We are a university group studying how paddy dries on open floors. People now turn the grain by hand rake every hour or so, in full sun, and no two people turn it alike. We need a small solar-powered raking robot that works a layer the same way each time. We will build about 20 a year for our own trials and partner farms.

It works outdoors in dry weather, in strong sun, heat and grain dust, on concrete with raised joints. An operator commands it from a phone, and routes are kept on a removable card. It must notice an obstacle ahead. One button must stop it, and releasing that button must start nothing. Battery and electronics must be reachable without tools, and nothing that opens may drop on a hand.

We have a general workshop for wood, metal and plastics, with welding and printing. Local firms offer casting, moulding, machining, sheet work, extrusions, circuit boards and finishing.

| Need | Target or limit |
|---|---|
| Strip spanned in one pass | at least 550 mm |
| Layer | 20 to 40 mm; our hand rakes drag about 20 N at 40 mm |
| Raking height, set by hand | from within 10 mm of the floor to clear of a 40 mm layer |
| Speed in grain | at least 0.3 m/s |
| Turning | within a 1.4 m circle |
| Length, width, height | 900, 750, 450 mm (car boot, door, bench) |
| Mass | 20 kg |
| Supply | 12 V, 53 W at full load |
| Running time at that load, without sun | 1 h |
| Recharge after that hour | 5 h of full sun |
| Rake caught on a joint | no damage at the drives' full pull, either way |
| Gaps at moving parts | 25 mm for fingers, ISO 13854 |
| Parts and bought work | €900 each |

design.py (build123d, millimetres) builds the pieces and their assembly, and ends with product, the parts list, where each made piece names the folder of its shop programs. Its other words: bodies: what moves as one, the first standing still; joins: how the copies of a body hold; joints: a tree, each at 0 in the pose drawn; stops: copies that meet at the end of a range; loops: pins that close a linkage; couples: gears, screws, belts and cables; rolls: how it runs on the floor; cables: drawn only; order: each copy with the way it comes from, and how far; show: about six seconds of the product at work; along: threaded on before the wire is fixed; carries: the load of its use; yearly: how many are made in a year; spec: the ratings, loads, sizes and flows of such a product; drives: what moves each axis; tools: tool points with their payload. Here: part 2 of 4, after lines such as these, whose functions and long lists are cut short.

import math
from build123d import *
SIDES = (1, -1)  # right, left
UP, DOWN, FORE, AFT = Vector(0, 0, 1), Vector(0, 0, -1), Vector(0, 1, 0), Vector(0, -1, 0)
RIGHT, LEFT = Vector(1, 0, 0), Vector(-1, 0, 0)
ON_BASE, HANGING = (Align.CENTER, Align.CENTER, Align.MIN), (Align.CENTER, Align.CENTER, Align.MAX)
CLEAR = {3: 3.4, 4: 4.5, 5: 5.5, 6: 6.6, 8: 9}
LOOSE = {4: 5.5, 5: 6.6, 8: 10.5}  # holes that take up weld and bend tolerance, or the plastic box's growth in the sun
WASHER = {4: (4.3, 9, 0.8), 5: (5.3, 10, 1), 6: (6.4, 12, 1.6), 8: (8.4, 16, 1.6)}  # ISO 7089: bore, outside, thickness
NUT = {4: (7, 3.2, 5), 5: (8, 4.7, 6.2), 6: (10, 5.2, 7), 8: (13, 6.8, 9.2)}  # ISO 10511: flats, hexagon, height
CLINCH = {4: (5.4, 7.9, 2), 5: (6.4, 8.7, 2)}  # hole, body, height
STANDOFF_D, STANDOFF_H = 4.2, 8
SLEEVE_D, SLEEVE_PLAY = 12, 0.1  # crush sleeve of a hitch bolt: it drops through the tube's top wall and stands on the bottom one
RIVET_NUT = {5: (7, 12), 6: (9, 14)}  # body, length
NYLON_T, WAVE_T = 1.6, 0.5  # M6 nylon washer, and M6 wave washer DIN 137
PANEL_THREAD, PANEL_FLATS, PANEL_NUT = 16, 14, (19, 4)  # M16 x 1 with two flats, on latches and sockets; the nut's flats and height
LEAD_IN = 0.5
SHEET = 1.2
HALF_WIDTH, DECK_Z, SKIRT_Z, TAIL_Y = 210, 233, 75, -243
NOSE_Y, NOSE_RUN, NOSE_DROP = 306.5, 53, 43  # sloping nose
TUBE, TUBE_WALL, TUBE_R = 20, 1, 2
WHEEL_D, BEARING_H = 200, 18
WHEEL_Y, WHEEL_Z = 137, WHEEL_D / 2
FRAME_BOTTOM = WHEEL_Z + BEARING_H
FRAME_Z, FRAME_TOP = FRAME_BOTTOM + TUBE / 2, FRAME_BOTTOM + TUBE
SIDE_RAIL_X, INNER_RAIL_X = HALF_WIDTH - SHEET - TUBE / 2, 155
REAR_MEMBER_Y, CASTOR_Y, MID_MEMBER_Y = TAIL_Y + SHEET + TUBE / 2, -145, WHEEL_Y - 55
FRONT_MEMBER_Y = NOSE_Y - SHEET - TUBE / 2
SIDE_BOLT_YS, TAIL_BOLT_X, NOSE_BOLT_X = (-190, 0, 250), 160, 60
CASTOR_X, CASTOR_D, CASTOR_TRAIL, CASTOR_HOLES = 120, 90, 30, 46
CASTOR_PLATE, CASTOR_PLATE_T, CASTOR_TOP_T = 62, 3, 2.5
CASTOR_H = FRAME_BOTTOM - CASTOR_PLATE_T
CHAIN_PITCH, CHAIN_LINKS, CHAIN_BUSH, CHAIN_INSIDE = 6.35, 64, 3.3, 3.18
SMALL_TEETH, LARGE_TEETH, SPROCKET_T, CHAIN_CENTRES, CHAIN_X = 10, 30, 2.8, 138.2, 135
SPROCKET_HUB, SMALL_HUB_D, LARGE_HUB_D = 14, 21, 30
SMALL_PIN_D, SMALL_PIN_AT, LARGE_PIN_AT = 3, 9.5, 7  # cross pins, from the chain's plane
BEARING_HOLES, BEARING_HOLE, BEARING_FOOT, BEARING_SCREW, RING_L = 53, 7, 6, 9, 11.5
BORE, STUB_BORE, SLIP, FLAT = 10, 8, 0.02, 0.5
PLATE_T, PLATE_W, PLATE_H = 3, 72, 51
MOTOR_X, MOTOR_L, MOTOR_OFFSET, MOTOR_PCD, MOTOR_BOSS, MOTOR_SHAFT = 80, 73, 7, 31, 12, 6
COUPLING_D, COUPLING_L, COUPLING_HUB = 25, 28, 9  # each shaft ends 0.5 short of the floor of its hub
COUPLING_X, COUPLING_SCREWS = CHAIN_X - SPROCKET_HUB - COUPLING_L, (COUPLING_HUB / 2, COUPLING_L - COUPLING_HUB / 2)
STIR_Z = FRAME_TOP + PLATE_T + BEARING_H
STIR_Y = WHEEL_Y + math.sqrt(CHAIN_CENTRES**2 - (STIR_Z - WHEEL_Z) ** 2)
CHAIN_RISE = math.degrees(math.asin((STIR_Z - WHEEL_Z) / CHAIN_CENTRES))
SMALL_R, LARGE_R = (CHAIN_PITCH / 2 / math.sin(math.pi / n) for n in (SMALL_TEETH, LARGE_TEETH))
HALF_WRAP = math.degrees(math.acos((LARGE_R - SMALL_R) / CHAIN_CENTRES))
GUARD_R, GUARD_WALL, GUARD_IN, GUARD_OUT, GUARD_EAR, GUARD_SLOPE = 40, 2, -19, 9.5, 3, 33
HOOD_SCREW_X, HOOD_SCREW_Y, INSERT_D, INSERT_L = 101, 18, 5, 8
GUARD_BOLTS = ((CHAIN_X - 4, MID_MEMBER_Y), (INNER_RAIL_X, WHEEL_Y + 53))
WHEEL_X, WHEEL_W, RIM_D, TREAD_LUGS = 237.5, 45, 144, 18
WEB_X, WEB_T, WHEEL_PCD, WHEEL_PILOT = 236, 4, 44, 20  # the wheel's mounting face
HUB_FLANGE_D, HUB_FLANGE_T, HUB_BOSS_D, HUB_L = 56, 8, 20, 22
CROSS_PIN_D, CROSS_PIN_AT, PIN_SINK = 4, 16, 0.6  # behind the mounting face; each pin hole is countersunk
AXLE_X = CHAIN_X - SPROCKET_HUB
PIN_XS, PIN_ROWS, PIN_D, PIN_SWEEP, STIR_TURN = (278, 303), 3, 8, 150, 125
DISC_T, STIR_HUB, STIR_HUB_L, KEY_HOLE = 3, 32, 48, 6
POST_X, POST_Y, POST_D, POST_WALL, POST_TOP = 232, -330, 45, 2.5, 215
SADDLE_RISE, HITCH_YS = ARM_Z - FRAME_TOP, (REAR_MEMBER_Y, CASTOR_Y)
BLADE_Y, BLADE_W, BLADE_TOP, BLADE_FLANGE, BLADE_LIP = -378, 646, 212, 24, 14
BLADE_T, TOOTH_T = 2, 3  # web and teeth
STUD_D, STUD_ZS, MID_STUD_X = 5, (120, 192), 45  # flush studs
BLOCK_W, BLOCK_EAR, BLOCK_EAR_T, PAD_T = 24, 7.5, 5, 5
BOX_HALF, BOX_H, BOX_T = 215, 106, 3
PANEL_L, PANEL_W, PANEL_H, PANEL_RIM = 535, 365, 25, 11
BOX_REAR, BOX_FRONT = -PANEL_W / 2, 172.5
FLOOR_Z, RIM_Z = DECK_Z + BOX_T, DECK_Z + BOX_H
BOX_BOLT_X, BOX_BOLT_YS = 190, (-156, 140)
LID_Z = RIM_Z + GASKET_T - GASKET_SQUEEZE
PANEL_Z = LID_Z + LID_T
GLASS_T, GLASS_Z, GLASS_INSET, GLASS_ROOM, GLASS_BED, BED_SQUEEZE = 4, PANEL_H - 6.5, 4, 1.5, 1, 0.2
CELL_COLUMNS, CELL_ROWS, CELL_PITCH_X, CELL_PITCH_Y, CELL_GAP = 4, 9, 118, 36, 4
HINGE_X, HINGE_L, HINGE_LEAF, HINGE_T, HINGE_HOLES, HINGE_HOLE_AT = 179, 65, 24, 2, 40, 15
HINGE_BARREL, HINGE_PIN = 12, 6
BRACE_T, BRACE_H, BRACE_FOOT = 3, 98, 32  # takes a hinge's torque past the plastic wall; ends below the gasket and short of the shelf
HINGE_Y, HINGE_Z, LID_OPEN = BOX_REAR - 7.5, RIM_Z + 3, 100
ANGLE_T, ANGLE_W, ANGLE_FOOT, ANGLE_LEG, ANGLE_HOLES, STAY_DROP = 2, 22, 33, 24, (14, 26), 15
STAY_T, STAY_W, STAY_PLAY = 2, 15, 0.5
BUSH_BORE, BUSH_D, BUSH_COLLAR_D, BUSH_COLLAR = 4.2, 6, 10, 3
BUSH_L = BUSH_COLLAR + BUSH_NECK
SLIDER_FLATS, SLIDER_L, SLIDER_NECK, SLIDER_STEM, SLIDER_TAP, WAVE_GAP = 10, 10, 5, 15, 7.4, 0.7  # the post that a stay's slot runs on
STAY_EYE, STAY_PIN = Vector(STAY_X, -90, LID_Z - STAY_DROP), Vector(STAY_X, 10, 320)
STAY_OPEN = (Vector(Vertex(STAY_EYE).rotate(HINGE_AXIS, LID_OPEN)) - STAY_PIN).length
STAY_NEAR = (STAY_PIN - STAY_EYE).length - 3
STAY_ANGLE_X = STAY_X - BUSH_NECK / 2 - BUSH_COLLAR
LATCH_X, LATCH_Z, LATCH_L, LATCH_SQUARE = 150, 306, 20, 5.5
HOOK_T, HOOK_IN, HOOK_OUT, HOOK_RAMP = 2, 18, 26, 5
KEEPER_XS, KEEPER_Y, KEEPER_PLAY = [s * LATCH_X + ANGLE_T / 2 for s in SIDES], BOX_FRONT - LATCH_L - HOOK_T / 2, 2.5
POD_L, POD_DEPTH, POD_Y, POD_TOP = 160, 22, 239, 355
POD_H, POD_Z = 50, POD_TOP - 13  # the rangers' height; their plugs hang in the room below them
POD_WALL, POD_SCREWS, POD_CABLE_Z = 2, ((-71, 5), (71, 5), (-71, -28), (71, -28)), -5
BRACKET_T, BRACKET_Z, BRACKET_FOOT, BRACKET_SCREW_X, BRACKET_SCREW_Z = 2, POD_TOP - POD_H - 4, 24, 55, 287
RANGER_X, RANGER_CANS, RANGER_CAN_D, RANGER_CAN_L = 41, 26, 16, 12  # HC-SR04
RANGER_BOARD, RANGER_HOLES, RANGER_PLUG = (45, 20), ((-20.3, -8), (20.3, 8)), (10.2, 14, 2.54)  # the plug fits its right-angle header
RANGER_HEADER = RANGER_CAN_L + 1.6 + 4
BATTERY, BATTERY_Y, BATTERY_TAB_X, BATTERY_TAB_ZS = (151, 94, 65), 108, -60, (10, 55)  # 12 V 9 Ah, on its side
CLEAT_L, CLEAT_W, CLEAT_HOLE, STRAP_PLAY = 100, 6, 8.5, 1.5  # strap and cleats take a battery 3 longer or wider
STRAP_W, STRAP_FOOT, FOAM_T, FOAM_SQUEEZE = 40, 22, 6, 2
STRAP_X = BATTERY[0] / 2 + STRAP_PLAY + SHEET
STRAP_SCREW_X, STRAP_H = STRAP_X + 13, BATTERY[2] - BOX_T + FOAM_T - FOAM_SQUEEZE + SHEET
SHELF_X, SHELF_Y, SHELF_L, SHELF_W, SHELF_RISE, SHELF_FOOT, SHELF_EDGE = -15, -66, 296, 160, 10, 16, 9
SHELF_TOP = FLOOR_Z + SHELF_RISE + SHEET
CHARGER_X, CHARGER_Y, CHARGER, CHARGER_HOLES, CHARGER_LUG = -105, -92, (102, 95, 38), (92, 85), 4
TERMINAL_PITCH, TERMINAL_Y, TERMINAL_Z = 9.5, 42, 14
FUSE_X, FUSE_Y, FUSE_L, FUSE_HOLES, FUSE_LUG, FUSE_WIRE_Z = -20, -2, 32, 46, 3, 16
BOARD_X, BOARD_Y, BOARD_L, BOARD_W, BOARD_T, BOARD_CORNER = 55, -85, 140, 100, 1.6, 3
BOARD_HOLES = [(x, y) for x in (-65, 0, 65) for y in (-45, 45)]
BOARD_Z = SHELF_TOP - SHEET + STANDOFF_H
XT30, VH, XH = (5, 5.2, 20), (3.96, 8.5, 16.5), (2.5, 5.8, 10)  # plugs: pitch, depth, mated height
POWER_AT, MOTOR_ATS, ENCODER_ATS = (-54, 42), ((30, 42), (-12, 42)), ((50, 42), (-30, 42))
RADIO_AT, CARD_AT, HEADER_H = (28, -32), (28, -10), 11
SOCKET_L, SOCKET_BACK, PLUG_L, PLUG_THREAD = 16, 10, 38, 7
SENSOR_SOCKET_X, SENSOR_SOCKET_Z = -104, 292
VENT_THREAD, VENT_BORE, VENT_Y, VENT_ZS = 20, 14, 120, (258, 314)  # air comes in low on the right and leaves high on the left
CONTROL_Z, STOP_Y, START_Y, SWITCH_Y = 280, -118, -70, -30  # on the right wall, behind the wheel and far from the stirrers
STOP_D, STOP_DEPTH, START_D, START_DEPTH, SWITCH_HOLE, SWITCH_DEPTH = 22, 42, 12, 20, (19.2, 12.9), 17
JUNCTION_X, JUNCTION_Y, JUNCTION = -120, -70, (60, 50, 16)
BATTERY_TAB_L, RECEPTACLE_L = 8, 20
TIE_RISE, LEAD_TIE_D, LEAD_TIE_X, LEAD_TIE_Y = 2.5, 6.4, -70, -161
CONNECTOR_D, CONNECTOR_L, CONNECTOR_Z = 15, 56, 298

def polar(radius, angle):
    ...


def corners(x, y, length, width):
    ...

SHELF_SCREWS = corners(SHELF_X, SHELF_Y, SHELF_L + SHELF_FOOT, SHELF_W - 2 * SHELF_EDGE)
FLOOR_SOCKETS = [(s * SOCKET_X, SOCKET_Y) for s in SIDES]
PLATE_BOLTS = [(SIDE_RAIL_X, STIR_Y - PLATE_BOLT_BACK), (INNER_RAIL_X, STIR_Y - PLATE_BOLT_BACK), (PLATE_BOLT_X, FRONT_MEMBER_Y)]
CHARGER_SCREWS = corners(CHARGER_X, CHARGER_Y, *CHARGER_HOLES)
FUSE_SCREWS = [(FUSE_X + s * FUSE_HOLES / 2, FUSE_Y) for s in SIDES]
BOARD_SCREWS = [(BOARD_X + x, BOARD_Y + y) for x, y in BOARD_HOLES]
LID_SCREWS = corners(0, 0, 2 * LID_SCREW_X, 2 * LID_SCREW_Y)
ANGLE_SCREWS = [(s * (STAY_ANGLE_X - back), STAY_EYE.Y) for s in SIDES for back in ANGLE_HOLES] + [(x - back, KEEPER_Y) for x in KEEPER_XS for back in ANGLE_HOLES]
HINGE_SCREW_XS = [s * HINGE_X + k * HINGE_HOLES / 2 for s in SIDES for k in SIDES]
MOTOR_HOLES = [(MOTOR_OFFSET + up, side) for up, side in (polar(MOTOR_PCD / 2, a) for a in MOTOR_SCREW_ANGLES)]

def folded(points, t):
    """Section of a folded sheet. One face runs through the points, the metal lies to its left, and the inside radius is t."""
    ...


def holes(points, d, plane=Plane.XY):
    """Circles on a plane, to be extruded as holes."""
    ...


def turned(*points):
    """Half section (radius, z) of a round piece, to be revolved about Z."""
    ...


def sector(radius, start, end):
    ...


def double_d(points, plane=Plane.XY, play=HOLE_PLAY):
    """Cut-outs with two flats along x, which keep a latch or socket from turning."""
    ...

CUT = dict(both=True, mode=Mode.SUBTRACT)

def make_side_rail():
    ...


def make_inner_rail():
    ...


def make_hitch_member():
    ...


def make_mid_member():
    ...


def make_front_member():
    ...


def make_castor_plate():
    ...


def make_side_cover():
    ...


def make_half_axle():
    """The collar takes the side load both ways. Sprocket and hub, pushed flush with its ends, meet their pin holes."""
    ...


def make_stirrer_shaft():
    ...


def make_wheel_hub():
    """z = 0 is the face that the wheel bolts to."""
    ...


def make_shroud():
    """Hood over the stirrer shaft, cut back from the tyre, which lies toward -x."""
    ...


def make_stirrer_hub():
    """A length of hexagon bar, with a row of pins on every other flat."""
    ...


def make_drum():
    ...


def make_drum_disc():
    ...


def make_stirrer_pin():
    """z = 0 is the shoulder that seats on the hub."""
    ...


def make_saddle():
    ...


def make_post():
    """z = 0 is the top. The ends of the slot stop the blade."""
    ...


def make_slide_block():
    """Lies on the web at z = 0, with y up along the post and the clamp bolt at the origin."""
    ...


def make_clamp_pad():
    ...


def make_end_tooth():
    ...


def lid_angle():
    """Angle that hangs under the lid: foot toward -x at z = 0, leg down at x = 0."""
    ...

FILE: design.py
def make_stay_bracket():
    with BuildPart() as bracket:
        add(lid_angle())
        extrude(holes([(0, -STAY_DROP)], CLEAR[4], Plane.YZ), 2 * ANGLE_T, **CUT)
    return bracket.part


def make_keeper():
    """Its eye is open aft, so the lid can be hung with the latches shut."""
    reach = HOOK_T / 2 + KEEPER_PLAY
    with BuildPart() as keeper:
        add(lid_angle())
        with BuildSketch(Plane.YZ):
            with Locations((reach, LATCH_Z + HOOK_IN - 0.05 - LID_Z)):
                RectangleRounded(ANGLE_W, HOOK_OUT - HOOK_IN + 2, 1, align=(Align.MAX, Align.MIN))
            with Locations((-reach, LATCH_Z + HOOK_OUT - LID_Z)):
                Rectangle(ANGLE_W, ANGLE_LEG, align=(Align.MAX, Align.MAX))
        extrude(amount=2 * ANGLE_T, **CUT)
    return keeper.part


def make_latch_hook():
    """x is up with the latch shut. The finger's ramp draws the lid down, and its seat is concentric, so a pull on the lid can't turn it."""
    heel, seat, tip, ramp = -45, 6, 66, HOOK_RAMP
    with BuildPart() as hook:
        with BuildSketch():
            add(sector(HOOK_OUT, heel, tip))
            with BuildLine():
                Polyline(polar(HOOK_IN + ramp, tip + 1), (0, 0), polar(HOOK_IN, -15))
                CenterArc((0, 0), HOOK_IN, -15, seat + 15)
                ThreePointArc(polar(HOOK_IN, seat), polar(HOOK_IN + ramp / 2, (seat + tip + 1) / 2), polar(HOOK_IN + ramp, tip + 1))
            make_face(mode=Mode.SUBTRACT)
            Circle(PANEL_THREAD / 2)
            Rectangle(LATCH_SQUARE + 0.2, LATCH_SQUARE + 0.2, mode=Mode.SUBTRACT)
        extrude(amount=HOOK_T)
    return hook.part


def make_stay():
    """The eye is the origin. The far end of the slot stops the lid past centre."""
    width = BUSH_D + STAY_PLAY
    far = STAY_OPEN - STAY_PLAY / 2
    with BuildPart() as stay:
        with BuildSketch():
            SlotCenterPoint((far / 2, 0), (0, 0), STAY_W)
            Circle(width / 2, mode=Mode.SUBTRACT)
            SlotCenterPoint(((STAY_NEAR + far) / 2, 0), (far, 0), width, mode=Mode.SUBTRACT)
        extrude(amount=STAY_T / 2, both=True)
    return stay.part


def make_stay_post():
    """z = 0 lies on the wall. The stay slides on the plain neck between two nylon washers, which a wave washer presses on it."""
    neck, end = BUSH_D / 2, SLIDER_L + SLIDER_STEM
    with BuildPart() as post:
        with BuildSketch():
            RegularPolygon(SLIDER_FLATS / 2, 6, major_radius=False)
        extrude(amount=SLIDER_L)
        revolve(turned((0, SLIDER_L), (neck, SLIDER_L), (neck, end - LEAD_IN), (neck - LEAD_IN, end), (0, end)))  # M6 beyond the neck
        revolve(turned((0, 0), (4 / 2, 0), (4 / 2, SLIDER_TAP), (3.3 / 2, SLIDER_TAP), (3.3 / 2, SLIDER_TAP + 1.1), (0, SLIDER_TAP + 2.1)), mode=Mode.SUBTRACT)  # M4
    return post.part


def make_stay_bush():
    bore, neck, collar, top = BUSH_BORE / 2, BUSH_D / 2, BUSH_COLLAR_D / 2, BUSH_L
    with BuildPart() as bush:
        revolve(turned((bore, 0), (collar, 0), (collar, BUSH_COLLAR), (neck, BUSH_COLLAR), (neck, top), (bore, top)))
    return bush.part


def make_shelf():
    """Stands on a folded foot at each end; z = 0 is the box's floor."""
    half, high, plan = SHELF_L / 2, SHELF_TOP - FLOOR_Z, Plane.XY.shift_origin((-SHELF_X, -SHELF_Y, 0))
    with BuildPart() as shelf:
        with BuildSketch(Plane.XZ):
            add(folded([(half + SHELF_FOOT, SHEET), (half, SHEET), (half, high), (-half, high), (-half, SHEET), (-half - SHELF_FOOT, SHEET)], SHEET))
        extrude(amount=SHELF_W / 2, both=True)
        ends = shelf.edges().filter_by(Axis.Z).group_by(Axis.X)
        fillet(ends[0] + ends[-1], 4)
        with BuildSketch(plan):
            for x, y, length, width in ((BOARD_X, BOARD_Y, 120, 74), (CHARGER_X, CHARGER_Y, 76, 70), (BOARD_X + 12, -8, 96, 22)):  # air gets under the board and the controller
                with Locations((x, y)):
                    RectangleRounded(length, width, 8)
        extrude(amount=high, mode=Mode.SUBTRACT)
        for points, d in ((SHELF_SCREWS, CLEAR[4]), (CHARGER_SCREWS + FUSE_SCREWS, CLINCH[4][0]), (BOARD_SCREWS, STANDOFF_D)):
            extrude(holes(points, d, plan), high, mode=Mode.SUBTRACT)
    return shelf.part


def make_battery_strap():
    end = STRAP_X + STRAP_FOOT
    with BuildPart() as strap:
        with BuildSketch(Plane.XZ):
            add(folded([(end, SHEET), (STRAP_X, SHEET), (STRAP_X, STRAP_H), (-STRAP_X, STRAP_H), (-STRAP_X, SHEET), (-end, SHEET)], SHEET))
        extrude(amount=STRAP_W / 2, both=True)
        ends = strap.edges().filter_by(Axis.Z).group_by(Axis.X)
        fillet(ends[0] + ends[-1], 4)
        with GridLocations(2 * STRAP_SCREW_X, 0, 2, 1):
            Hole(CLEAR[5] / 2)
    return strap.part


def make_battery_cleat():
    """Pushed against one corner of the battery, whose middle is the origin, and clamped under a foot of the strap."""
    end, side, half = BATTERY[0] / 2, BATTERY[1] / 2, STRAP_W / 2
    back, front, ear = end + CLEAT_W, side + CLEAT_W, STRAP_X + STRAP_FOOT
    with BuildPart() as cleat:
        with BuildSketch():
            Polygon((end, -half), (ear, -half), (ear, half), (back, half), (back, front), (back - CLEAT_L, front), (back - CLEAT_L, side), (end, side), align=None)
            with Locations((STRAP_SCREW_X, 0)):
                Circle(CLEAT_HOLE / 2, mode=Mode.SUBTRACT)
        extrude(amount=BOX_T)
    return cleat.part


def make_battery_pad():
    with BuildPart() as pad:
        with BuildSketch():
            RectangleRounded(BATTERY[0] - 10, STRAP_W, 3)
        extrude(amount=FOAM_T)
    return pad.part


def make_hinge_brace():
    """y = 0 lies on the box's rear wall and z = 0 on its floor. The foot has two holes, so that it serves either side."""
    with BuildPart() as brace:
        with BuildSketch(Plane.YZ):
            add(folded([(0, BRACE_H), (0, 0), (BRACE_FOOT, 0)], BRACE_T))
        extrude(amount=HINGE_L / 2, both=True)
        extrude(holes([(k * HINGE_HOLES / 2, HINGE_Z - HINGE_HOLE_AT - FLOOR_Z) for k in SIDES], CLEAR[4], Plane.XZ), 2 * BRACE_T, **CUT)
        extrude(holes([(k * (BOX_BOLT_X - HINGE_X), BOX_BOLT_YS[0] - BOX_REAR - BOX_T) for k in SIDES], LOOSE[5]), 2 * BRACE_T, **CUT)
    return brace.part


def make_sensor_bracket():
    """y = 0 lies on the box's front wall and z = 0 on the underside of the ledge."""
    reach, top = POD_Y - BOX_FRONT, POD_TOP - BRACKET_Z
    with BuildPart() as bracket:
        with BuildSketch(Plane.YZ):
            add(folded([(BRACKET_T, -BRACKET_FOOT), (BRACKET_T, 0), (reach, 0), (reach, top)], BRACKET_T))
        extrude(amount=POD_L / 2, both=True)
        ends = bracket.edges().filter_by(Axis.Y).group_by(Axis.Z)
        fillet(ends[0] + ends[-1], 4)
        with BuildSketch(), Locations((0, reach / 2)):  # lets rain and grain fall through
            RectangleRounded(POD_L - 40, reach - 30, 6)
        extrude(amount=2 * BRACKET_T, **CUT)
        extrude(holes([(s * BRACKET_SCREW_X, BRACKET_SCREW_Z - BRACKET_Z) for s in SIDES], CLEAR[4], Plane.XZ), 2 * BRACKET_T, **CUT)
        extrude(holes([(x, POD_Z + z - BRACKET_Z) for x, z in POD_SCREWS], CLEAR[3], Plane.XZ.offset(-reach)), 2 * BRACKET_T, **CUT)
    return bracket.part


def make_sensor_pod():
    """z = 0 is the front face, z runs aft to the open back, and y is up."""
    middle, seats = (0, POD_TOP - POD_H / 2 - POD_Z), [(s * RANGER_X + x, y) for s in SIDES for x, y in RANGER_HOLES]
    with BuildPart() as pod:
        with BuildSketch(), Locations(middle):
            RectangleRounded(POD_L, POD_H, 4)
        extrude(amount=POD_DEPTH)
        chamfer(pod.edges().group_by(Axis.Z)[0], 0.8)
        with BuildSketch(Plane.XY.offset(POD_WALL)), Locations(middle):
            RectangleRounded(POD_L - 2 * POD_WALL, POD_H - 2 * POD_WALL, 2)
        extrude(amount=POD_DEPTH, mode=Mode.SUBTRACT)
        extrude(holes(POD_SCREWS, 7, Plane.XY.offset(POD_WALL)), POD_DEPTH - POD_WALL)
        with BuildSketch(Plane.XY.offset(POD_WALL)):
            for x, y in seats:
                SlotCenterPoint((x, y + math.copysign(1, y)), (x, y), 5.4)
        extrude(amount=RANGER_CAN_L - POD_WALL)
        extrude(holes(POD_SCREWS, 2.3, Plane.XY.offset(POD_DEPTH)), -10, mode=Mode.SUBTRACT)
        extrude(holes(seats, 1.3, Plane.XY.offset(RANGER_CAN_L)), -7, mode=Mode.SUBTRACT)
        extrude(holes([(s * RANGER_X + k * RANGER_CANS / 2, 0) for s in SIDES for k in SIDES], RANGER_CAN_D + 0.5), POD_WALL, mode=Mode.SUBTRACT)
        with BuildSketch(Plane.YZ.offset(-POD_L / 2)):  # notch that grips the cable
            SlotCenterPoint((POD_CABLE_Z, POD_DEPTH), (POD_CABLE_Z, POD_DEPTH - 2.2), 4.4)
        extrude(amount=POD_WALL + 0.5, **CUT)
    return pod.part


def make_control_board():
    with BuildPart() as board:
        with BuildSketch():
            RectangleRounded(BOARD_L, BOARD_W, BOARD_CORNER)
            with Locations(*BOARD_HOLES):
                Circle(3.2 / 2, mode=Mode.SUBTRACT)
            for spot, pitch, d in ((POWER_AT, XT30[0], 1.8), *((motor, VH[0], 1.7) for motor in MOTOR_ATS)):  # for the heavy plugs' pins
                with Locations(spot), GridLocations(pitch, 0, 2, 1):
                    Circle(d / 2, mode=Mode.SUBTRACT)
        extrude(amount=BOARD_T)
    return board.part


# ---------------------------------------------------------------- bought: drive


def make_pillow_block():
    """KP000 housing with its outer race; the base lies toward -x."""
    with BuildPart() as block:
        Cylinder(17, 13)
        with Locations((-BEARING_H / 2, 0)):
            Box(BEARING_H, 30, 13)
        with Locations((BEARING_FOOT / 2 - BEARING_H, 0)):
            Box(BEARING_FOOT, 67, 16)
        Cylinder(7.55, 13, mode=Mode.SUBTRACT)
        Cylinder(10.05, 5.1, mode=Mode.SUBTRACT)
        extrude(holes([(k * BEARING_HOLES / 2, 0) for k in SIDES], BEARING_HOLE, Plane.YZ), -BEARING_H, mode=Mode.SUBTRACT)
    return block.part


def make_bearing_ring():
    with BuildPart() as ring:
        revolve(turned((BORE / 2, -4), (7.5, -4), (7.5, -2.5), (10, -2.5), (10, 2.5), (7.5, 2.5), (7.5, RING_L), (BORE / 2, RING_L)), revolution_arc=360)
        extrude(holes([(0, BEARING_SCREW)], 3, Plane.YZ), BORE, mode=Mode.SUBTRACT)
    return ring.part


def sprocket(teeth, pitch_r, bore, hub_d, pin_d, pin_at):
    """ANSI 25 sprocket with a gap toward +x and its hub, relieved for the chain and cross-drilled, toward -z."""
    seat, flare = CHAIN_BUSH / 2 + 0.1, 22 + 180 / teeth
    x, y = polar(seat, 90 + flare)
    run, rise = polar(4, flare)
    with BuildPart() as wheel:
        with BuildSketch():
            Circle(CHAIN_PITCH * (0.3 + 0.5 / math.tan(math.pi / teeth)))
            with PolarLocations(pitch_r, teeth):
                Circle(seat, mode=Mode.SUBTRACT)
                Polygon((x, -y), (x + run, -y - rise), (x + run, y + rise), (x, y), align=None, mode=Mode.SUBTRACT)
        extrude(amount=SPROCKET_T / 2, both=True)
        Cylinder(min(hub_d / 2, pitch_r - 4), SPROCKET_HUB, rotation=(0, 0, 90), align=HANGING)
        with Locations((0, 0, -SMALL_PIN_AT)):
            Cylinder(hub_d / 2, 2 * (SPROCKET_HUB - SMALL_PIN_AT), rotation=(0, 0, 90))
        Hole(bore / 2)
        chamfer(wheel.edges().filter_by(GeomType.CIRCLE).filter_by(lambda e: abs(e.radius - bore / 2) < 0.01), LEAD_IN)
        extrude(holes([(0, -pin_at)], pin_d, Plane.YZ), hub_d, **CUT)
    return wheel.part


def make_small_sprocket():
    return sprocket(SMALL_TEETH, SMALL_R, STUB_BORE, SMALL_HUB_D, SMALL_PIN_D, SMALL_PIN_AT)


def make_large_sprocket():
    return sprocket(LARGE_TEETH, LARGE_R, BORE, LARGE_HUB_D, CROSS_PIN_D, LARGE_PIN_AT)


def chain_pins():
    """The middle of each pin, from the wheel axle, starting in a gap of the small sprocket."""
    small, top, bottom = Vector(polar(CHAIN_CENTRES, CHAIN_RISE)), CHAIN_RISE + HALF_WRAP, CHAIN_RISE - HALF_WRAP
    on_small = lambda a: small + Vector(polar(SMALL_R, a))
    on_large = lambda a: Vector(polar(LARGE_R, a))
    run = (on_large(top) - on_small(top)).length / CHAIN_PITCH
    legs = [(SMALL_TEETH * HALF_WRAP / 180, lambda f: on_small(bottom + 2 * HALF_WRAP * f)),
            (run, lambda f: on_small(top) * (1 - f) + on_large(top) * f),
            (LARGE_TEETH * (1 - HALF_WRAP / 180), lambda f: on_large(top + (360 - 2 * HALF_WRAP) * f)),
            (run, lambda f: on_large(bottom) * (1 - f) + on_small(bottom) * f)]
    pins, along = [], (STIR_TURN - bottom) * SMALL_TEETH / 360 % 1
    for links, place in legs:
        while along < links and len(pins) < CHAIN_LINKS:
            pins.append(place(along / links))
            along += 1
        along -= links
    return pins


WHEEL_TURN = next(math.degrees(math.atan2(p.Y, p.X)) for p in sorted(chain_pins(), key=lambda p: p.Y))  # a gap takes the lowest pin


def make_chain():
    pins, leaf = chain_pins(), 0.8
    links = list(zip(pins, pins[1:] + pins[:1]))
    with BuildPart() as chain:
        extrude(holes(pins, CHAIN_BUSH), CHAIN_INSIDE / 2 + 2 * leaf + 0.5, both=True)
        for layer, height in enumerate((5.8, 5)):
            z = CHAIN_INSIDE / 2 + layer * (leaf + 0.1)
            with BuildSketch(Plane.XY.offset(z), Plane.XY.offset(-z - leaf)):
                for a, b in links[layer::2]:
                    SlotCenterPoint((a + b) / 2, b, height)
            extrude(amount=leaf)
    return chain.part


def make_gearmotor():
    """Gearbox, motor and encoder cap. The origin is the output axis at the face, and the cable leaves toward +x."""
    with BuildPart() as motor:
        with Locations((MOTOR_OFFSET, 0)):
            Cylinder(37 / 2, 26.5, align=HANGING)
            Cylinder(34 / 2, 57, align=HANGING)
        with Locations((MOTOR_OFFSET, 0, -57)):
            Cylinder(35 / 2, MOTOR_L - 57, rotation=(0, 0, 180), align=HANGING)
        fillet(motor.edges().sort_by(Axis.Z)[0], 1.5)
        extrude(holes([(0, 8 - MOTOR_L)], 8, Plane.YZ.offset(MOTOR_OFFSET)), 20)
        Cylinder(MOTOR_BOSS / 2, 6, align=ON_BASE)
        Cylinder(MOTOR_SHAFT / 2 + 0.03, 16, mode=Mode.SUBTRACT)
        with Locations((0, 0, -6)):
            Cylinder(5.1, 4.1, mode=Mode.SUBTRACT)
        extrude(holes(MOTOR_HOLES, 3), -4, mode=Mode.SUBTRACT)
    return motor.part


def make_motor_shaft():
    r = MOTOR_SHAFT / 2
    with BuildPart() as shaft:
        revolve(turned((0, -8), (5, -8), (5, -4), (r, -4), (r, 21), (r - LEAD_IN, 21.5), (0, 21.5)))
        with Locations((MOTOR_SHAFT - FLAT, 0, 9.5)):
            Box(MOTOR_SHAFT, MOTOR_SHAFT, 12, align=ON_BASE, mode=Mode.SUBTRACT)
    return shaft.part


def make_coupling():
    """Two blind hubs, and between them the acetal disc that takes up offset."""
    # The disc's tenons and slots are left out
    r, far, c = COUPLING_D / 2, COUPLING_L - COUPLING_HUB, LEAD_IN
    motor, stub = MOTOR_SHAFT / 2, STUB_BORE / 2
    with BuildPart() as coupling:
        revolve(turned((0, COUPLING_HUB), (motor, COUPLING_HUB), (motor, c), (motor + c, 0), (r, 0), (r, COUPLING_HUB), (r - c, COUPLING_HUB), (r - c, far), (r, far),
                       (r, COUPLING_L), (stub + c, COUPLING_L), (stub, COUPLING_L - c), (stub, far), (0, far)))
        extrude(holes([(0, z) for z in COUPLING_SCREWS], 4, Plane.YZ), COUPLING_D, mode=Mode.SUBTRACT)
    return coupling.part


def make_wheel_rim():
    """z = 0 is the mounting face."""
    low, high, r = WHEEL_X - WEB_X - WHEEL_W / 2 + 2, WHEEL_X - WEB_X + WHEEL_W / 2 - 2, RIM_D / 2
    pilot = WHEEL_PILOT / 2
    with BuildPart() as rim:
        revolve(turned((pilot, LEAD_IN), (pilot + LEAD_IN, 0), (r - 3, 0), (r - 3, low), (r, low), (r, high), (r - 3, high), (r - 3, WEB_T), (pilot, WEB_T)))
        with BuildSketch(Plane.XY.offset(WEB_T)):
            with PolarLocations(r - 19, 8, 22.5):
                Rectangle(34, 3)
        extrude(amount=10)
        with PolarLocations(WHEEL_PCD / 2, 4, 45):
            Hole(CLEAR[5] / 2)
    return rim.part


def make_tyre():
    with BuildPart() as tyre:
        Cylinder(WHEEL_D / 2, WHEEL_W)
        fillet(tyre.edges().filter_by(GeomType.CIRCLE), 6)
        Hole(RIM_D / 2)
        for side in SIDES:
            with BuildSketch(Plane.XY.offset(side * 2)):
                with PolarLocations(WHEEL_D / 2, TREAD_LUGS, (2 + side) * 90 / TREAD_LUGS):
                    Rectangle(14, 13)
            extrude(amount=side * WHEEL_W, mode=Mode.SUBTRACT)
    return tyre.part


def make_castor_top():
    with BuildPart() as top:
        with BuildSketch():
            RectangleRounded(60, 60, 6)
            with GridLocations(CASTOR_HOLES, CASTOR_HOLES, 2, 2):
                Circle(CLEAR[6] / 2, mode=Mode.SUBTRACT)
        extrude(amount=-CASTOR_TOP_T)
        revolve(turned((0, 0), (21, 0), (21, -6), (6, -6), (6, -12.1), (10, -12.1), (10, -14), (0, -14)))
    return top.part


def make_castor_fork():
    axle = (-CASTOR_TRAIL, CASTOR_D / 2 - CASTOR_H)
    with BuildPart() as fork:
        revolve(turned((6.05, -6.05), (22, -6.05), (22, -12), (6.05, -12)))
        with BuildSketch(Plane.YZ.offset(14), Plane.YZ.offset(-16)) as leg:
            Polygon((14, -10), (-14, -10), (axle[0] - 12, -38), (axle[0] - 10, axle[1] - 9), (axle[0] + 9, axle[1] - 9), (14, -24), align=None)
            fillet(leg.vertices().group_by(Axis.Y)[0], 7)
        extrude(amount=2)
        extrude(holes([axle], 8, Plane.YZ), 19, both=True)
    return fork.part


def make_castor_wheel():
    with BuildPart() as wheel:
        revolve(turned((4.05, -13.9), (9, -13.9), (9, -5), (32, -5), (32, -12), (CASTOR_D / 2, -12), (CASTOR_D / 2, 12), (32, 12), (32, 5), (9, 5), (9, 13.9), (4.05, 13.9)))
        fillet(wheel.edges().filter_by(GeomType.CIRCLE).group_by(SortBy.RADIUS)[-1], 6)
    return wheel.part


# ---------------------------------------------------------------- bought: panel, lid hardware and electrics

FRAME_NUTS = [(x, -PANEL_W / 2, HINGE_Z + HINGE_HOLE_AT - PANEL_Z) for x in HINGE_SCREW_XS]


def make_panel_frame():
    """Anodised frame with M4 rivet nuts for the hinges and the lid frame."""
    # The shop drills the bought frame and sets eight closed-end nuts; here they are part of it
    with BuildPart() as frame:
        Box(PANEL_L, PANEL_W, PANEL_H, align=ON_BASE)
        chamfer(frame.edges().group_by(Axis.Z)[-1], 0.8)
        under, over = GLASS_Z - GLASS_BED + BED_SQUEEZE, GLASS_Z + GLASS_T + GLASS_BED - BED_SQUEEZE
        for inset, low, high in ((22, 0, 1.5), (9, 1.5, under), (GLASS_INSET - GLASS_ROOM + BED_SQUEEZE, under, over), (PANEL_RIM, over, PANEL_H)):
            with Locations((0, 0, low)):
                Box(PANEL_L - 2 * inset, PANEL_W - 2 * inset, high - low, align=ON_BASE, mode=Mode.SUBTRACT)
        extrude(holes(LID_SCREWS, 8), 9)
        extrude(holes(LID_SCREWS, 4), 9, mode=Mode.SUBTRACT)
        extrude(holes([(x, z) for x, _, z in FRAME_NUTS], 4, Plane.XZ.offset(PANEL_W / 2)), -10, mode=Mode.SUBTRACT)
    return frame.part


def make_laminate():
    with BuildPart() as laminate:
        Box(PANEL_L - 2 * GLASS_INSET, PANEL_W - 2 * GLASS_INSET, GLASS_T, align=ON_BASE)
    return laminate.part


def make_panel_seal():
    """The silicone bed round the laminate's edge."""
    with BuildPart() as seal:
        with Locations((0, 0, -GLASS_BED)):
            for inset, mode in ((GLASS_INSET - GLASS_ROOM, Mode.ADD), (9, Mode.SUBTRACT)):
                Box(PANEL_L - 2 * inset, PANEL_W - 2 * inset, GLASS_T + 2 * GLASS_BED, align=ON_BASE, mode=mode)
        add(make_laminate(), mode=Mode.SUBTRACT)
    return seal.part


def make_cell_string():
    """Nine cells on two ribbons."""
    with BuildPart() as string:
        with GridLocations(0, CELL_PITCH_Y, 1, CELL_ROWS):
            Box(CELL_PITCH_X - CELL_GAP, CELL_PITCH_Y - CELL_GAP, 0.4, align=ON_BASE)
        with GridLocations(CELL_PITCH_X / 2, 0, 2, 1):
            Box(1.5, CELL_ROWS * CELL_PITCH_Y - CELL_GAP, 0.6, align=ON_BASE)
    return string.part


def make_junction_box():
    with BuildPart() as box:
        Box(*JUNCTION, align=HANGING)
        fillet(box.edges().filter_by(Axis.Z), 4)
    return box.part


def hinge_leaf(way, knuckles, pin):
    """A leaf of a friction hinge on the X axis; way is 1 for the leaf that points up."""
    # The friction rings in the barrel are drawn as a plain pin
    pitch, face = HINGE_L / 5, BOX_REAR - HINGE_Y
    with BuildPart() as leaf:
        with Locations((0, face - HINGE_T / 2, way * (HINGE_LEAF + 3.5) / 2)):
            Box(HINGE_L, HINGE_T, HINGE_LEAF - 3.5)
        fillet(leaf.edges().filter_by(Axis.Y).group_by(Axis.Z)[-1 if way > 0 else 0], 2)
        for k in knuckles:
            with BuildSketch(Plane.YZ.offset(k * pitch)):
                Circle(HINGE_BARREL / 2)
                Polygon((0, 0), (HINGE_BARREL / 2 - 0.2, 0), (face, way * 4), (face - HINGE_T, way * 4), align=None)
                Circle(HINGE_PIN / 2 + 0.03, mode=Mode.ADD if pin else Mode.SUBTRACT)
            extrude(amount=pitch / 2 - 0.05, both=True)
        if pin:
            Cylinder(HINGE_PIN / 2, HINGE_L, rotation=(0, 90, 0))
        extrude(holes([(k * HINGE_HOLES / 2, way * HINGE_HOLE_AT) for k in SIDES], CLEAR[4], Plane.XZ), 2 * face, **CUT)
    return leaf.part


def make_box_leaf():
    return hinge_leaf(-1, (-2, 0, 2), True)


def make_lid_leaf():
    return hinge_leaf(1, (-1, 1), False)


def make_latch_body():
    """z = 0 is the wall's outer face; a sector cut in the tail stops the knob."""
    tail = 0.5 - LATCH_L
    with BuildPart() as body:
        revolve(turned((0, 3), (10, 3), (11, 2), (11, 0), (0, 0)))
        extrude(double_d([(0, 0)], Plane((0, 0, 0), FORE, UP), 0), tail)
        Hole(8.1 / 2)
        with BuildSketch(Plane.XY.offset(tail + 2)):
            add(sector(6.5, -105, 15))
        extrude(amount=4, mode=Mode.SUBTRACT)
    return body.part


def make_latch_knob():
    with BuildPart() as knob:
        revolve(turned((0, -LATCH_L), (4, -LATCH_L), (4, 3.05), (7.5, 3.05), (7.5, 7), (0, 7)))
        with BuildSketch(Plane.XY.offset(7)):
            SlotOverall(30, 5)
        extrude(amount=11)
        with BuildSketch(Plane.XY.offset(2.55 - LATCH_L)):
            add(sector(6.3, -15, 15))
        extrude(amount=3.9)
        with Locations((0, 0, -LATCH_L)):
            Box(LATCH_SQUARE, LATCH_SQUARE, HOOK_T - 0.2, align=HANGING)
        extrude(holes([(0, 0)], 4, Plane.XY.offset(-LATCH_L - HOOK_T)), 10, mode=Mode.SUBTRACT)
    return knob.part


def make_locknut(d, flats, height):
    with BuildPart() as nut:
        with BuildSketch():
            RegularPolygon(flats / 2, 6, major_radius=False)
            Circle(d / 2, mode=Mode.SUBTRACT)
        extrude(amount=height)
    return nut.part


def make_panel_socket():
    """Goes in from inside the box; z = 0 is the wall's inner face, and its leads leave at the back."""
    with BuildPart() as socket:
        revolve(turned((0, 0), (10, 0), (10, -3), (7, -3), (7, -SOCKET_BACK), (0, -SOCKET_BACK)))
        extrude(double_d([(0, 0)], play=0), SOCKET_L)
    return socket.part


def make_cable_plug():
    """z = 0 is the socket's mouth; the ring screws over it."""
    thread = PANEL_THREAD / 2
    with BuildPart() as plug:
        revolve(turned((0, 0), (thread, 0), (thread, -PLUG_THREAD), (10, -PLUG_THREAD), (10, 6), (8, 6), (8, PLUG_L - 14), (4.5, PLUG_L - PLUG_THREAD), (0, PLUG_L - PLUG_THREAD)))
    return plug.part


def make_vent():
    """A cap, open toward -x, which points down. The gauze at the inner end of its bore is drawn as a plain disc."""
    thread, bore = VENT_THREAD / 2, VENT_BORE / 2
    with BuildPart() as vent:
        revolve(turned((bore, -9), (thread, -9), (thread, 0), (14, 0), (14, 11), (11, 14), (0, 14), (0, 12), (bore, 12)))
        with Locations((0, 0, -9)):
            Cylinder(bore, 1, align=ON_BASE)
        with Locations((-thread, 0, 7)):
            Box(VENT_THREAD, VENT_BORE - 1, 10, mode=Mode.SUBTRACT)
    return vent.part


def make_stop_button():
    with BuildPart() as button:
        revolve(turned((0, -13), (STOP_D / 2, -13), (STOP_D / 2, 0), (14.5, 0), (14.5, 9), (9, 9), (9, 16), (20, 16), (20, 27), (0, 27)))
        fillet(button.edges().sort_by(Axis.Z)[-1], 7)
    return button.part


def make_stop_contact():
    with BuildPart() as block:
        Cylinder(15, 12, align=ON_BASE)
        Box(28, 20, STOP_DEPTH, align=ON_BASE)
        Cylinder(STOP_D / 2, 11, align=ON_BASE, mode=Mode.SUBTRACT)
    return block.part


def make_start_button():
    with BuildPart() as button:
        revolve(turned((0, -START_DEPTH), (4.5, -START_DEPTH), (4.5, -12), (START_D / 2, -12), (START_D / 2, 0), (8.5, 0), (8.5, 3), (7, 4), (5, 4), (5, 5.5), (0, 5.5)))
    return button.part


def make_main_switch():
    with BuildPart() as switch:
        Box(21, 15, 2, align=ON_BASE)
        Box(19, 12.7, 11, align=HANGING)
        with GridLocations(7, 0, 2, 1):
            Box(0.8, 4.8, SWITCH_DEPTH, align=HANGING)
        with BuildSketch(Plane.XZ):
            Polygon((-8.3, 2), (8.3, 2), (8.3, 5.1), (-8.3, 3.1), align=None)
        extrude(amount=5, both=True)
    return switch.part


def make_battery():
    with BuildPart() as battery:
        Box(*BATTERY, align=ON_BASE)
        fillet(battery.edges().filter_by(Axis.Y), 2)
        with Locations(*[(BATTERY_TAB_X, -BATTERY[1] / 2, z) for z in BATTERY_TAB_ZS]):
            Box(10, 4, 10)
            Box(0.8, 2 * BATTERY_TAB_L, 4.8)
    return battery.part


def make_receptacle():
    """Pushed on a battery tab; z = 0 is the battery's face."""
    with BuildPart() as receptacle:
        with BuildSketch(Plane.XY.offset(2)):
            RectangleRounded(4.4, 8, 1.5)
        extrude(amount=RECEPTACLE_L - 2)
        Box(0.74, 4.8, BATTERY_TAB_L + 1, align=ON_BASE, mode=Mode.SUBTRACT)
    return receptacle.part


def make_tie_mount(bore):
    """A self-adhesive base with its cable tie drawn round a line above it, parallel to X."""
    with BuildPart() as mount:
        Box(19, 19, 1.5, align=ON_BASE)
        with BuildSketch(Plane.YZ), Locations((0, TIE_RISE + bore / 2)):
            Circle(bore / 2 + 1.3)
            Circle(bore / 2, mode=Mode.SUBTRACT)
        extrude(amount=1.8, both=True)
    return mount.part


def make_connector():
    """Plug and socket, mated, with the coupling nut beside the middle."""
    r, half = CONNECTOR_D / 2, CONNECTOR_L / 2
    with BuildPart() as connector:
        revolve(turned((0, -half), (4, -half), (r, 8 - half), (r, 4), (r + 0.8, 4), (r + 0.8, 14), (r, 14), (r, half - 8), (4, half), (0, half)))
    return connector.part


def make_charger():
    """Seven screw terminals lie in a bay at the front."""
    length, width, height = CHARGER
    with BuildPart() as case:
        Box(*CHARGER, align=ON_BASE)
        fillet(case.edges().filter_by(Axis.Z), 1.5)
        with Locations((0, width / 2, 8)):
            Box(length - 24, 48, height, align=ON_BASE, mode=Mode.SUBTRACT)
        with Locations((0, TERMINAL_Y - 7)):
            with GridLocations(TERMINAL_PITCH, 0, 8, 1):
                Box(1.5, 14, TERMINAL_Z + 8, align=ON_BASE)
            with GridLocations(TERMINAL_PITCH, 0, 7, 1):
                Box(TERMINAL_PITCH, 14, TERMINAL_Z + 1.5, align=ON_BASE)
                Cylinder(3, TERMINAL_Z + 4, align=ON_BASE)
        with Locations((15, -16, height)):
            Box(10, 9, 2)
        with Locations((0, 0, height)):
            with GridLocations(*CHARGER_HOLES, 2, 2):
                CounterBoreHole(CLEAR[4] / 2, 4.2, height - CHARGER_LUG)
    return case.part


def make_fuse_holder():
    with BuildPart() as holder:
        with BuildSketch():
            SlotCenterToCenter(FUSE_HOLES, 12)
            with GridLocations(FUSE_HOLES, 0, 2, 1):
                Circle(CLEAR[4] / 2, mode=Mode.SUBTRACT)
        extrude(amount=FUSE_LUG)
        Box(FUSE_L, 14, 22, align=ON_BASE)
        Box(19, 5, 30, align=ON_BASE)
    return holder.part


def make_plug(pins, pitch, depth, height):
    """A keyed board socket with its plug in place; the catch lies toward +y."""
    with BuildPart() as plug:
        Box(pins * pitch + (2.4 if pitch < 3 else 0), depth, height, align=ON_BASE)
        with Locations((0, depth / 2, height / 3)):
            Box(pitch * pins / 2, 2, height / 2, align=ON_BASE)
    return plug.part


def make_module(length, width, chip):
    """A plug-in board on its six-way socket, reaching toward +x."""
    with BuildPart() as module:
        Box(2.5, 15.2, HEADER_H, align=ON_BASE)
        with Locations((length / 2 - 2, 0, HEADER_H)):
            Box(length, width, BOARD_T, align=ON_BASE)
        with Locations((length - 3 - chip[0] / 2, 0, HEADER_H + BOARD_T)):
            Box(*chip, align=ON_BASE)
    return module.part


def make_ranger():
    """z = 0 is the front of the transducers, and z runs aft."""
    with BuildPart() as ranger:
        with GridLocations(RANGER_CANS, 0, 2, 1):
            Cylinder(RANGER_CAN_D / 2, RANGER_CAN_L, align=ON_BASE)
            Cylinder(RANGER_CAN_D / 2 - 1.5, 1, align=ON_BASE, mode=Mode.SUBTRACT)
        with Locations((0, 0, RANGER_CAN_L)):
            Box(*RANGER_BOARD, BOARD_T, align=ON_BASE)
        with Locations((0, 1.25 - RANGER_BOARD[1] / 2, RANGER_CAN_L)):  # right-angle header
            Box(RANGER_PLUG[0], 2.5, RANGER_HEADER - RANGER_CAN_L + 1, align=ON_BASE)
        with Locations((0, -RANGER_BOARD[1] / 2, RANGER_HEADER)), GridLocations(RANGER_PLUG[2], 0, 4, 1):
            Box(0.64, 6, 0.64, align=(Align.CENTER, Align.MAX, Align.CENTER))
        with Locations(*RANGER_HOLES):
            Hole(2 / 2)
    return ranger.part


def make_ranger_plug():
    """Its mouth lies at y = 0."""
    hanging = (Align.CENTER, Align.MAX, Align.CENTER)
    with BuildPart() as plug:
        Box(*RANGER_PLUG, align=hanging)
        with GridLocations(RANGER_PLUG[2], 0, 4, 1):
            Box(0.6, 7, 0.6, align=hanging, mode=Mode.SUBTRACT)
    return plug.part


# ---------------------------------------------------------------- bought: fasteners


def shank(d, length):
    return turned((0, 0), (0, -length), (0.39 * d, -length), (d / 2, 0.11 * d - length), (d / 2, 0))

def make_button_screw(d, length):
    head, height = {3: 5.7, 4: 7.6, 5: 9.5, 6: 10.5}[d] / 2, 0.55 * d
    with BuildPart() as screw:
        with BuildSketch(Plane.XZ):
            with BuildLine():
                Polyline((0.42 * head, height), (0, height), (0, 0), (head, 0), (head, 0.15 * height))
                RadiusArc((head, 0.15 * height), (0.42 * head, height), -1.1 * head)
            make_face()
        revolve()
        revolve(shank(d, length))
        with BuildSketch(Plane.XY.offset(height)):
            RegularPolygon(0.31 * d, 6, major_radius=False)
        extrude(amount=-0.3 * d, mode=Mode.SUBTRACT)
    return screw.part


def make_cap_screw(d, length):
    with BuildPart() as screw:
        Cylinder({3: 5.5, 4: 7, 5: 8.5, 6: 10}[d] / 2, d, align=ON_BASE)
        chamfer(screw.edges().sort_by(Axis.Z)[-1], 0.08 * d)
        revolve(shank(d, length))
        with BuildSketch(Plane.XY.offset(d)):
            RegularPolygon(0.4 * d, 6, major_radius=False)
        extrude(amount=-0.55 * d, mode=Mode.SUBTRACT)
    return screw.part


def make_hex_bolt(d, length):
    with BuildPart() as bolt:
        with BuildSketch():
            RegularPolygon(NUT[d][0] / 2, 6, major_radius=False)
        extrude(amount={6: 4, 8: 5.3}[d])
        revolve(shank(d, length))
    return bolt.part


def make_tapping_screw(d, length):
    with BuildPart() as screw:
        revolve(turned((0, -length), (0.1 * d, -length), (d / 2, 0.8 * d - length), (d / 2, 0), (0.95 * d, 0), (0.95 * d, 0.48 * d), (0.62 * d, 0.83 * d), (0, 0.83 * d)))
        with Locations((0, 0, 0.83 * d)):
            Box(d, 0.2 * d, 0.8 * d, mode=Mode.SUBTRACT)
            Box(0.2 * d, d, 0.8 * d, mode=Mode.SUBTRACT)
    return screw.part


def make_set_screw(d, length):
    with BuildPart() as screw:
        revolve(shank(d, length))
        with BuildSketch():
            RegularPolygon(d / 4, 6, major_radius=False)
        extrude(amount=-0.39 * length, mode=Mode.SUBTRACT)
    return screw.part


def make_nut(d):
    flats, hexagon, height = NUT[d]
    with BuildPart() as nut:
        add(make_locknut(d, flats, hexagon))
        revolve(turned((d / 2, hexagon), (0.47 * flats, hexagon), (0.4 * flats, height), (d / 2, height)))
    return nut.part


def make_wing_nut():
    with BuildPart() as nut:
        Cone(6, 4.8, 7.8, align=ON_BASE)
        with BuildSketch(Plane.XZ):
            Polygon((4, 2.8), (8, 2.8), (15, 13.8), (10.2, 15.6), (4, 7.8), align=None)
            mirror(about=Plane.YZ)
        extrude(amount=1.2, both=True)
        Hole(3)
    return nut.part


def make_sleeve(bore, outside, height):
    """A washer, spacer, standoff or pin, standing on z = 0."""
    with BuildPart() as sleeve:
        Cylinder(outside / 2, height, align=ON_BASE)
        if bore:
            Hole(bore / 2)
    return sleeve.part


def make_insert():
    with BuildPart() as insert:
        Cylinder(INSERT_D / 2, INSERT_L, align=HANGING)
        Hole(4 / 2)
    return insert.part


def make_clinch_nut(d):
    hole, body, height = CLINCH[d]
    with BuildPart() as nut:
        revolve(turned((d / 2, -0.9), (hole / 2, -0.9), (hole / 2, 0), (body / 2, 0), (body / 2, height), (d / 2, height)))
    return nut.part


# ---------------------------------------------------------------- places


def at(point, way=UP, across=None):
    """A place whose z points that way and whose x points across."""
    return Plane(Vector(point), x_dir=across, z_dir=way).location


def on_shaft(side, x, y, z, turn):
    return at((side * x, y, z), RIGHT * side, (0, *polar(1, turn)))


def on_axle(side, x):
    return on_shaft(side, x, WHEEL_Y, WHEEL_Z, WHEEL_TURN)


def on_stirrer(side, x):
    return on_shaft(side, x, STIR_Y, STIR_Z, STIR_TURN)


def on_board(spot):
    return Vector(BOARD_X + spot[0], BOARD_Y + spot[1], BOARD_Z + BOARD_T)


def radial(radius, z=0):
    """On a round piece's +x side, pointing away from its axis."""
    return at((radius, 0, z), RIGHT)


def behind(place, grip):
    """Where the nut sits for a screw at that place."""
    return place * at((0, 0, -grip), DOWN, RIGHT)


BEARINGS = [at((s * x, y, z), RIGHT * s * inward, up) for s in SIDES for y, z, up in ((WHEEL_Y, WHEEL_Z, DOWN), (STIR_Y, STIR_Z, UP)) for x, inward in ((SIDE_RAIL_X, -1), (INNER_RAIL_X, 1))]
BEARING_SEATS = [place * at((BEARING_FOOT - BEARING_H, k * BEARING_HOLES / 2, 0), RIGHT, UP) for place in BEARINGS for k in SIDES]
AXLE_SEATS, STUD_SEATS = ([place for place in BEARING_SEATS if (place.position.Z > FRAME_Z) == above] for above in (False, True))
PLATE_SEATS = [Location((s * x, y, FRAME_TOP + PLATE_T)) for s in SIDES for x, y in PLATE_BOLTS]  # a washer bridges each slot
MOTORS = [on_shaft(s, MOTOR_X, STIR_Y, STIR_Z, 90) for s in SIDES]
CASTORS = [Location((s * CASTOR_X, CASTOR_Y, CASTOR_H)) for s in SIDES]
CASTOR_BOLTS = [place * Location((x, y, CASTOR_PLATE_T)) for place in CASTORS for x, y in corners(0, 0, CASTOR_HOLES, CASTOR_HOLES)]
SHELL_BOLTS = [at((s * HALF_WIDTH, y, FRAME_Z), RIGHT * s) for s in SIDES for y in SIDE_BOLT_YS]
SHELL_BOLTS += [at((s * x, y, FRAME_Z), way) for x, y, way in ((TAIL_BOLT_X, TAIL_Y, AFT), (NOSE_BOLT_X, NOSE_Y, FORE)) for s in SIDES]
GUARD_SEATS = [at((s * x, y, FRAME_BOTTOM - GUARD_EAR), DOWN) for s in SIDES for x, y in GUARD_BOLTS]
HOOD_SEATS = [at((s * HOOD_SCREW_X, STIR_Y + k * HOOD_SCREW_Y, FRAME_TOP), DOWN) for s in SIDES for k in SIDES]
HITCH_SEATS = [Location((0, REAR_MEMBER_Y, DECK_Z)), at((0, CASTOR_Y, FRAME_BOTTOM), DOWN)]
STIRRER_PINS = [on_stirrer(s, x) * Rot(0, 0, 360 / PIN_ROWS * k) * radial(STIR_HUB / 2) for s in SIDES for k in range(PIN_ROWS) for x in PIN_XS]
WEB_FACE = BLADE_Y + TOOTH_T + BLADE_T
PAD_FACE = POST_Y + POST_D / 2 + PAD_T
BOX_LEAF_SCREWS, LID_LEAF_SCREWS = ([at((x, BOX_REAR - HINGE_T, HINGE_Z + way * HINGE_HOLE_AT), AFT) for x in HINGE_SCREW_XS] for way in (-1, 1))
WALL_SEATS = [(at((s * BRACKET_SCREW_X, BOX_FRONT + BRACKET_T, BRACKET_SCREW_Z), FORE), BRACKET_T + BOX_T) for s in SIDES] + [(place, HINGE_T + BOX_T + BRACE_T) for place in BOX_LEAF_SCREWS]
ANGLE_SEATS = [Location((x, y, PANEL_Z)) for x, y in ANGLE_SCREWS]
SOCKETS = [*(at((x, y, FLOOR_Z), DOWN, RIGHT) for x, y in FLOOR_SOCKETS), at((SENSOR_SOCKET_X, BOX_FRONT - BOX_T, SENSOR_SOCKET_Z), FORE, RIGHT)]
VENTS = [at((s * BOX_HALF, VENT_Y, z), RIGHT * s, UP) for s, z in zip(SIDES, VENT_ZS)]
LATCHES = [at((s * LATCH_X, BOX_FRONT, LATCH_Z), FORE, UP) for s in SIDES]
STOP, START, SWITCH = (at((BOX_HALF, y, CONTROL_Z), RIGHT, FORE) for y in (STOP_Y, START_Y, SWITCH_Y))
POD = at((0, POD_Y + POD_DEPTH, POD_Z), AFT, RIGHT)
THIN_WASHER, THICK_WASHER = WASHER[4][2], WASHER[6][2]
WALL_PINS = [at((s * (BOX_HALF - BOX_T), STAY_PIN.Y, STAY_PIN.Z), LEFT * s) for s in SIDES]
FRICTION_STACK = SLIDER_L + 2 * NYLON_T + STAY_T
EYE_BUSHES = [at((s * STAY_ANGLE_X, STAY_EYE.Y, STAY_EYE.Z), RIGHT * s) for s in SIDES]
WHEEL_SEATS = [on_axle(s, WEB_X + WEB_T) * place for s in SIDES for place in PolarLocations(WHEEL_PCD / 2, 4, 45)]
BATTERY_TABS = [at((BATTERY_TAB_X, BATTERY_Y - BATTERY[1] / 2, FLOOR_Z + z), AFT, RIGHT) for z in BATTERY_TAB_ZS]
LEAD_TIE, CONNECTOR_TIE = at((LEAD_TIE_X, LEAD_TIE_Y, LID_Z), DOWN, RIGHT), at((LEAD_TIE_X, BOX_REAR + BOX_T, CONNECTOR_Z), FORE, RIGHT)
CONNECTOR = CONNECTOR_TIE * at((0, 0, TIE_RISE + CONNECTOR_D / 2), RIGHT)
RANGER_PLUGS = [POD * Location((s * RANGER_X, -RANGER_BOARD[1] / 2, RANGER_HEADER)) for s in SIDES]
STAY_WAY = (STAY_PIN - STAY_EYE).normalized()

if __name__ == "__main__":
    rail, inner_rail, member, castor_plate = make_side_rail(), make_inner_rail(), make_hitch_member(), make_castor_plate()
    cover, axle, shaft, wheel_hub, shroud = make_side_cover(), make_half_axle(), make_stirrer_shaft(), make_wheel_hub(), make_shroud()
    stirrer_hub, drum, disc, stirrer_pin = make_stirrer_hub(), make_drum(), make_drum_disc(), make_stirrer_pin()
    saddle, post, block, pad, end_tooth = make_saddle(), make_post(), make_slide_block(), make_clamp_pad(), make_end_tooth()
    stay, stay_bracket, bush, stay_post, keeper, hook = make_stay(), make_stay_bracket(), make_stay_bush(), make_stay_post(), make_keeper(), make_latch_hook()
    cleat, receptacle, socket, cable_plug, latch_body, latch_knob = make_battery_cleat(), make_receptacle(), make_panel_socket(), make_cable_plug(), make_latch_body(), make_latch_knob()
    pillow_block, ring, small, large, chain = make_pillow_block(), make_bearing_ring(), make_small_sprocket(), make_large_sprocket(), make_chain()
    motor, motor_shaft, coupling, rim, tyre = make_gearmotor(), make_motor_shaft(), make_coupling(), make_wheel_rim(), make_tyre()
    castor_top, fork, castor_wheel, string = make_castor_top(), make_castor_fork(), make_castor_wheel(), make_cell_string()
    box_leaf, lid_leaf, brace, vent, ranger = make_box_leaf(), make_lid_leaf(), make_hinge_brace(), make_vent(), make_ranger()
    motor_plug, encoder_plug, ranger_plug = make_plug(2, *VH), make_plug(4, *XH), make_ranger_plug()
    m3x6, m5x10, m5x12, m6x16, m6x20 = make_button_screw(3, 6), make_button_screw(5, 10), make_button_screw(5, 12), make_cap_screw(6, 16), make_cap_screw(6, 20)
    m4x6, m4x8, m4x10, m4x12, m4x16, m4x35 = (make_button_screw(4, n) for n in (6, 8, 10, 12, 16, 35))
    spring_washer, wave_washer, sleeve = make_sleeve(6.4, 14, THICK_WASHER), make_sleeve(*WASHER[6][:2], WAVE_T), make_sleeve(CLEAR[8], SLEEVE_D, TUBE - TUBE_WALL)
    rivet_nut = {d: make_sleeve(d, *RIVET_NUT[d]) for d in RIVET_NUT}  # without its head and the collar that setting raises
    grub3, grub4, grub5 = make_set_screw(3, 3), make_set_screw(4, 8), make_set_screw(5, 10)
    nut, washer, clinch = {d: make_nut(d) for d in NUT}, {d: make_sleeve(*WASHER[d]) for d in WASHER}, {d: make_clinch_nut(d) for d in CLINCH}
    locknut, panel_nut, clamp_bolt, wing_nut = make_locknut(VENT_THREAD, 24, 5), make_locknut(PANEL_THREAD, *PANEL_NUT), make_hex_bolt(6, 80), make_wing_nut()
    long_stud, stud, bearing_stud, standoff = make_sleeve(0, STUD_D, 18), make_sleeve(0, STUD_D, 15), make_sleeve(0, 6, 18), make_sleeve(3, STANDOFF_D, STANDOFF_H)
    cross_pin, sprocket_pin, shaft_pin = make_sleeve(2.4, CROSS_PIN_D, HUB_BOSS_D), make_sleeve(2.4, CROSS_PIN_D, LARGE_HUB_D), make_sleeve(1.8, SMALL_PIN_D, 20)
    insert, pod_screw, ranger_screw = make_insert(), make_tapping_screw(2.9, 9.5), make_tapping_screw(1.7, 6)
    assembly = Compound(children=[
        *[Location((s * SIDE_RAIL_X, WHEEL_Y, FRAME_Z), (0, 0, 90)) * rail for s in SIDES],  # Side rail
        *[Location((s * INNER_RAIL_X, WHEEL_Y, FRAME_Z), (0, 0, 90)) * inner_rail for s in SIDES],  # Inner rail
        *[Location((0, y, FRAME_Z)) * member for y in HITCH_YS],  # Hitch member
        Location((0, MID_MEMBER_Y, FRAME_Z)) * make_mid_member(),  # Mid member-1
        Location((0, FRONT_MEMBER_Y, FRAME_Z)) * make_front_member(),  # Front member-1
        *[Location((0, y, FRAME_BOTTOM + TUBE_WALL)) * sleeve for y in HITCH_YS],  # Hitch sleeve
        *[place * castor_plate for place in CASTORS],  # Castor plate
        *[place * castor_top for place in CASTORS],  # Castor top
        *[place * fork for place in CASTORS],  # Castor fork
        *[place * at((0, -CASTOR_TRAIL, CASTOR_D / 2 - CASTOR_H), RIGHT) * castor_wheel for place in CASTORS],  # Castor wheel
        *[place * m6x16 for place in CASTOR_BOLTS],  # Castor bolt
        *[behind(place, CASTOR_PLATE_T + CASTOR_TOP_T) * nut[6] for place in CASTOR_BOLTS],  # Castor nut
        *[place * pillow_block for place in BEARINGS],  # Pillow block
        *[place * ring for place in BEARINGS],  # Bearing ring
        *[place * radial((BORE - SLIP) / 2 + 3, BEARING_SCREW) * grub3 for place in BEARINGS],  # Ring screw
        *[place * m6x20 for place in AXLE_SEATS],  # Axle bolt
        *[behind(place, BEARING_FOOT) * rivet_nut[6] for place in AXLE_SEATS],  # Axle nut
        *[place * Location((0, 0, -BEARING_FOOT - PLATE_T)) * bearing_stud for place in STUD_SEATS],  # Bearing stud
        *[place * nut[6] for place in STUD_SEATS],  # Bearing nut
        *[on_axle(s, AXLE_X) * axle for s in SIDES],  # Half axle
        *[on_axle(s, CHAIN_X) * large for s in SIDES],  # Large sprocket
        *[on_axle(s, CHAIN_X - LARGE_PIN_AT) * radial(-LARGE_HUB_D / 2) * sprocket_pin for s in SIDES],  # Sprocket pin
        *[on_axle(s, WEB_X) * wheel_hub for s in SIDES],  # Wheel hub
        *[on_axle(s, WEB_X - CROSS_PIN_AT) * radial(-HUB_BOSS_D / 2) * cross_pin for s in SIDES],  # Cross pin
        *[on_axle(s, WEB_X) * rim for s in SIDES],  # Wheel rim
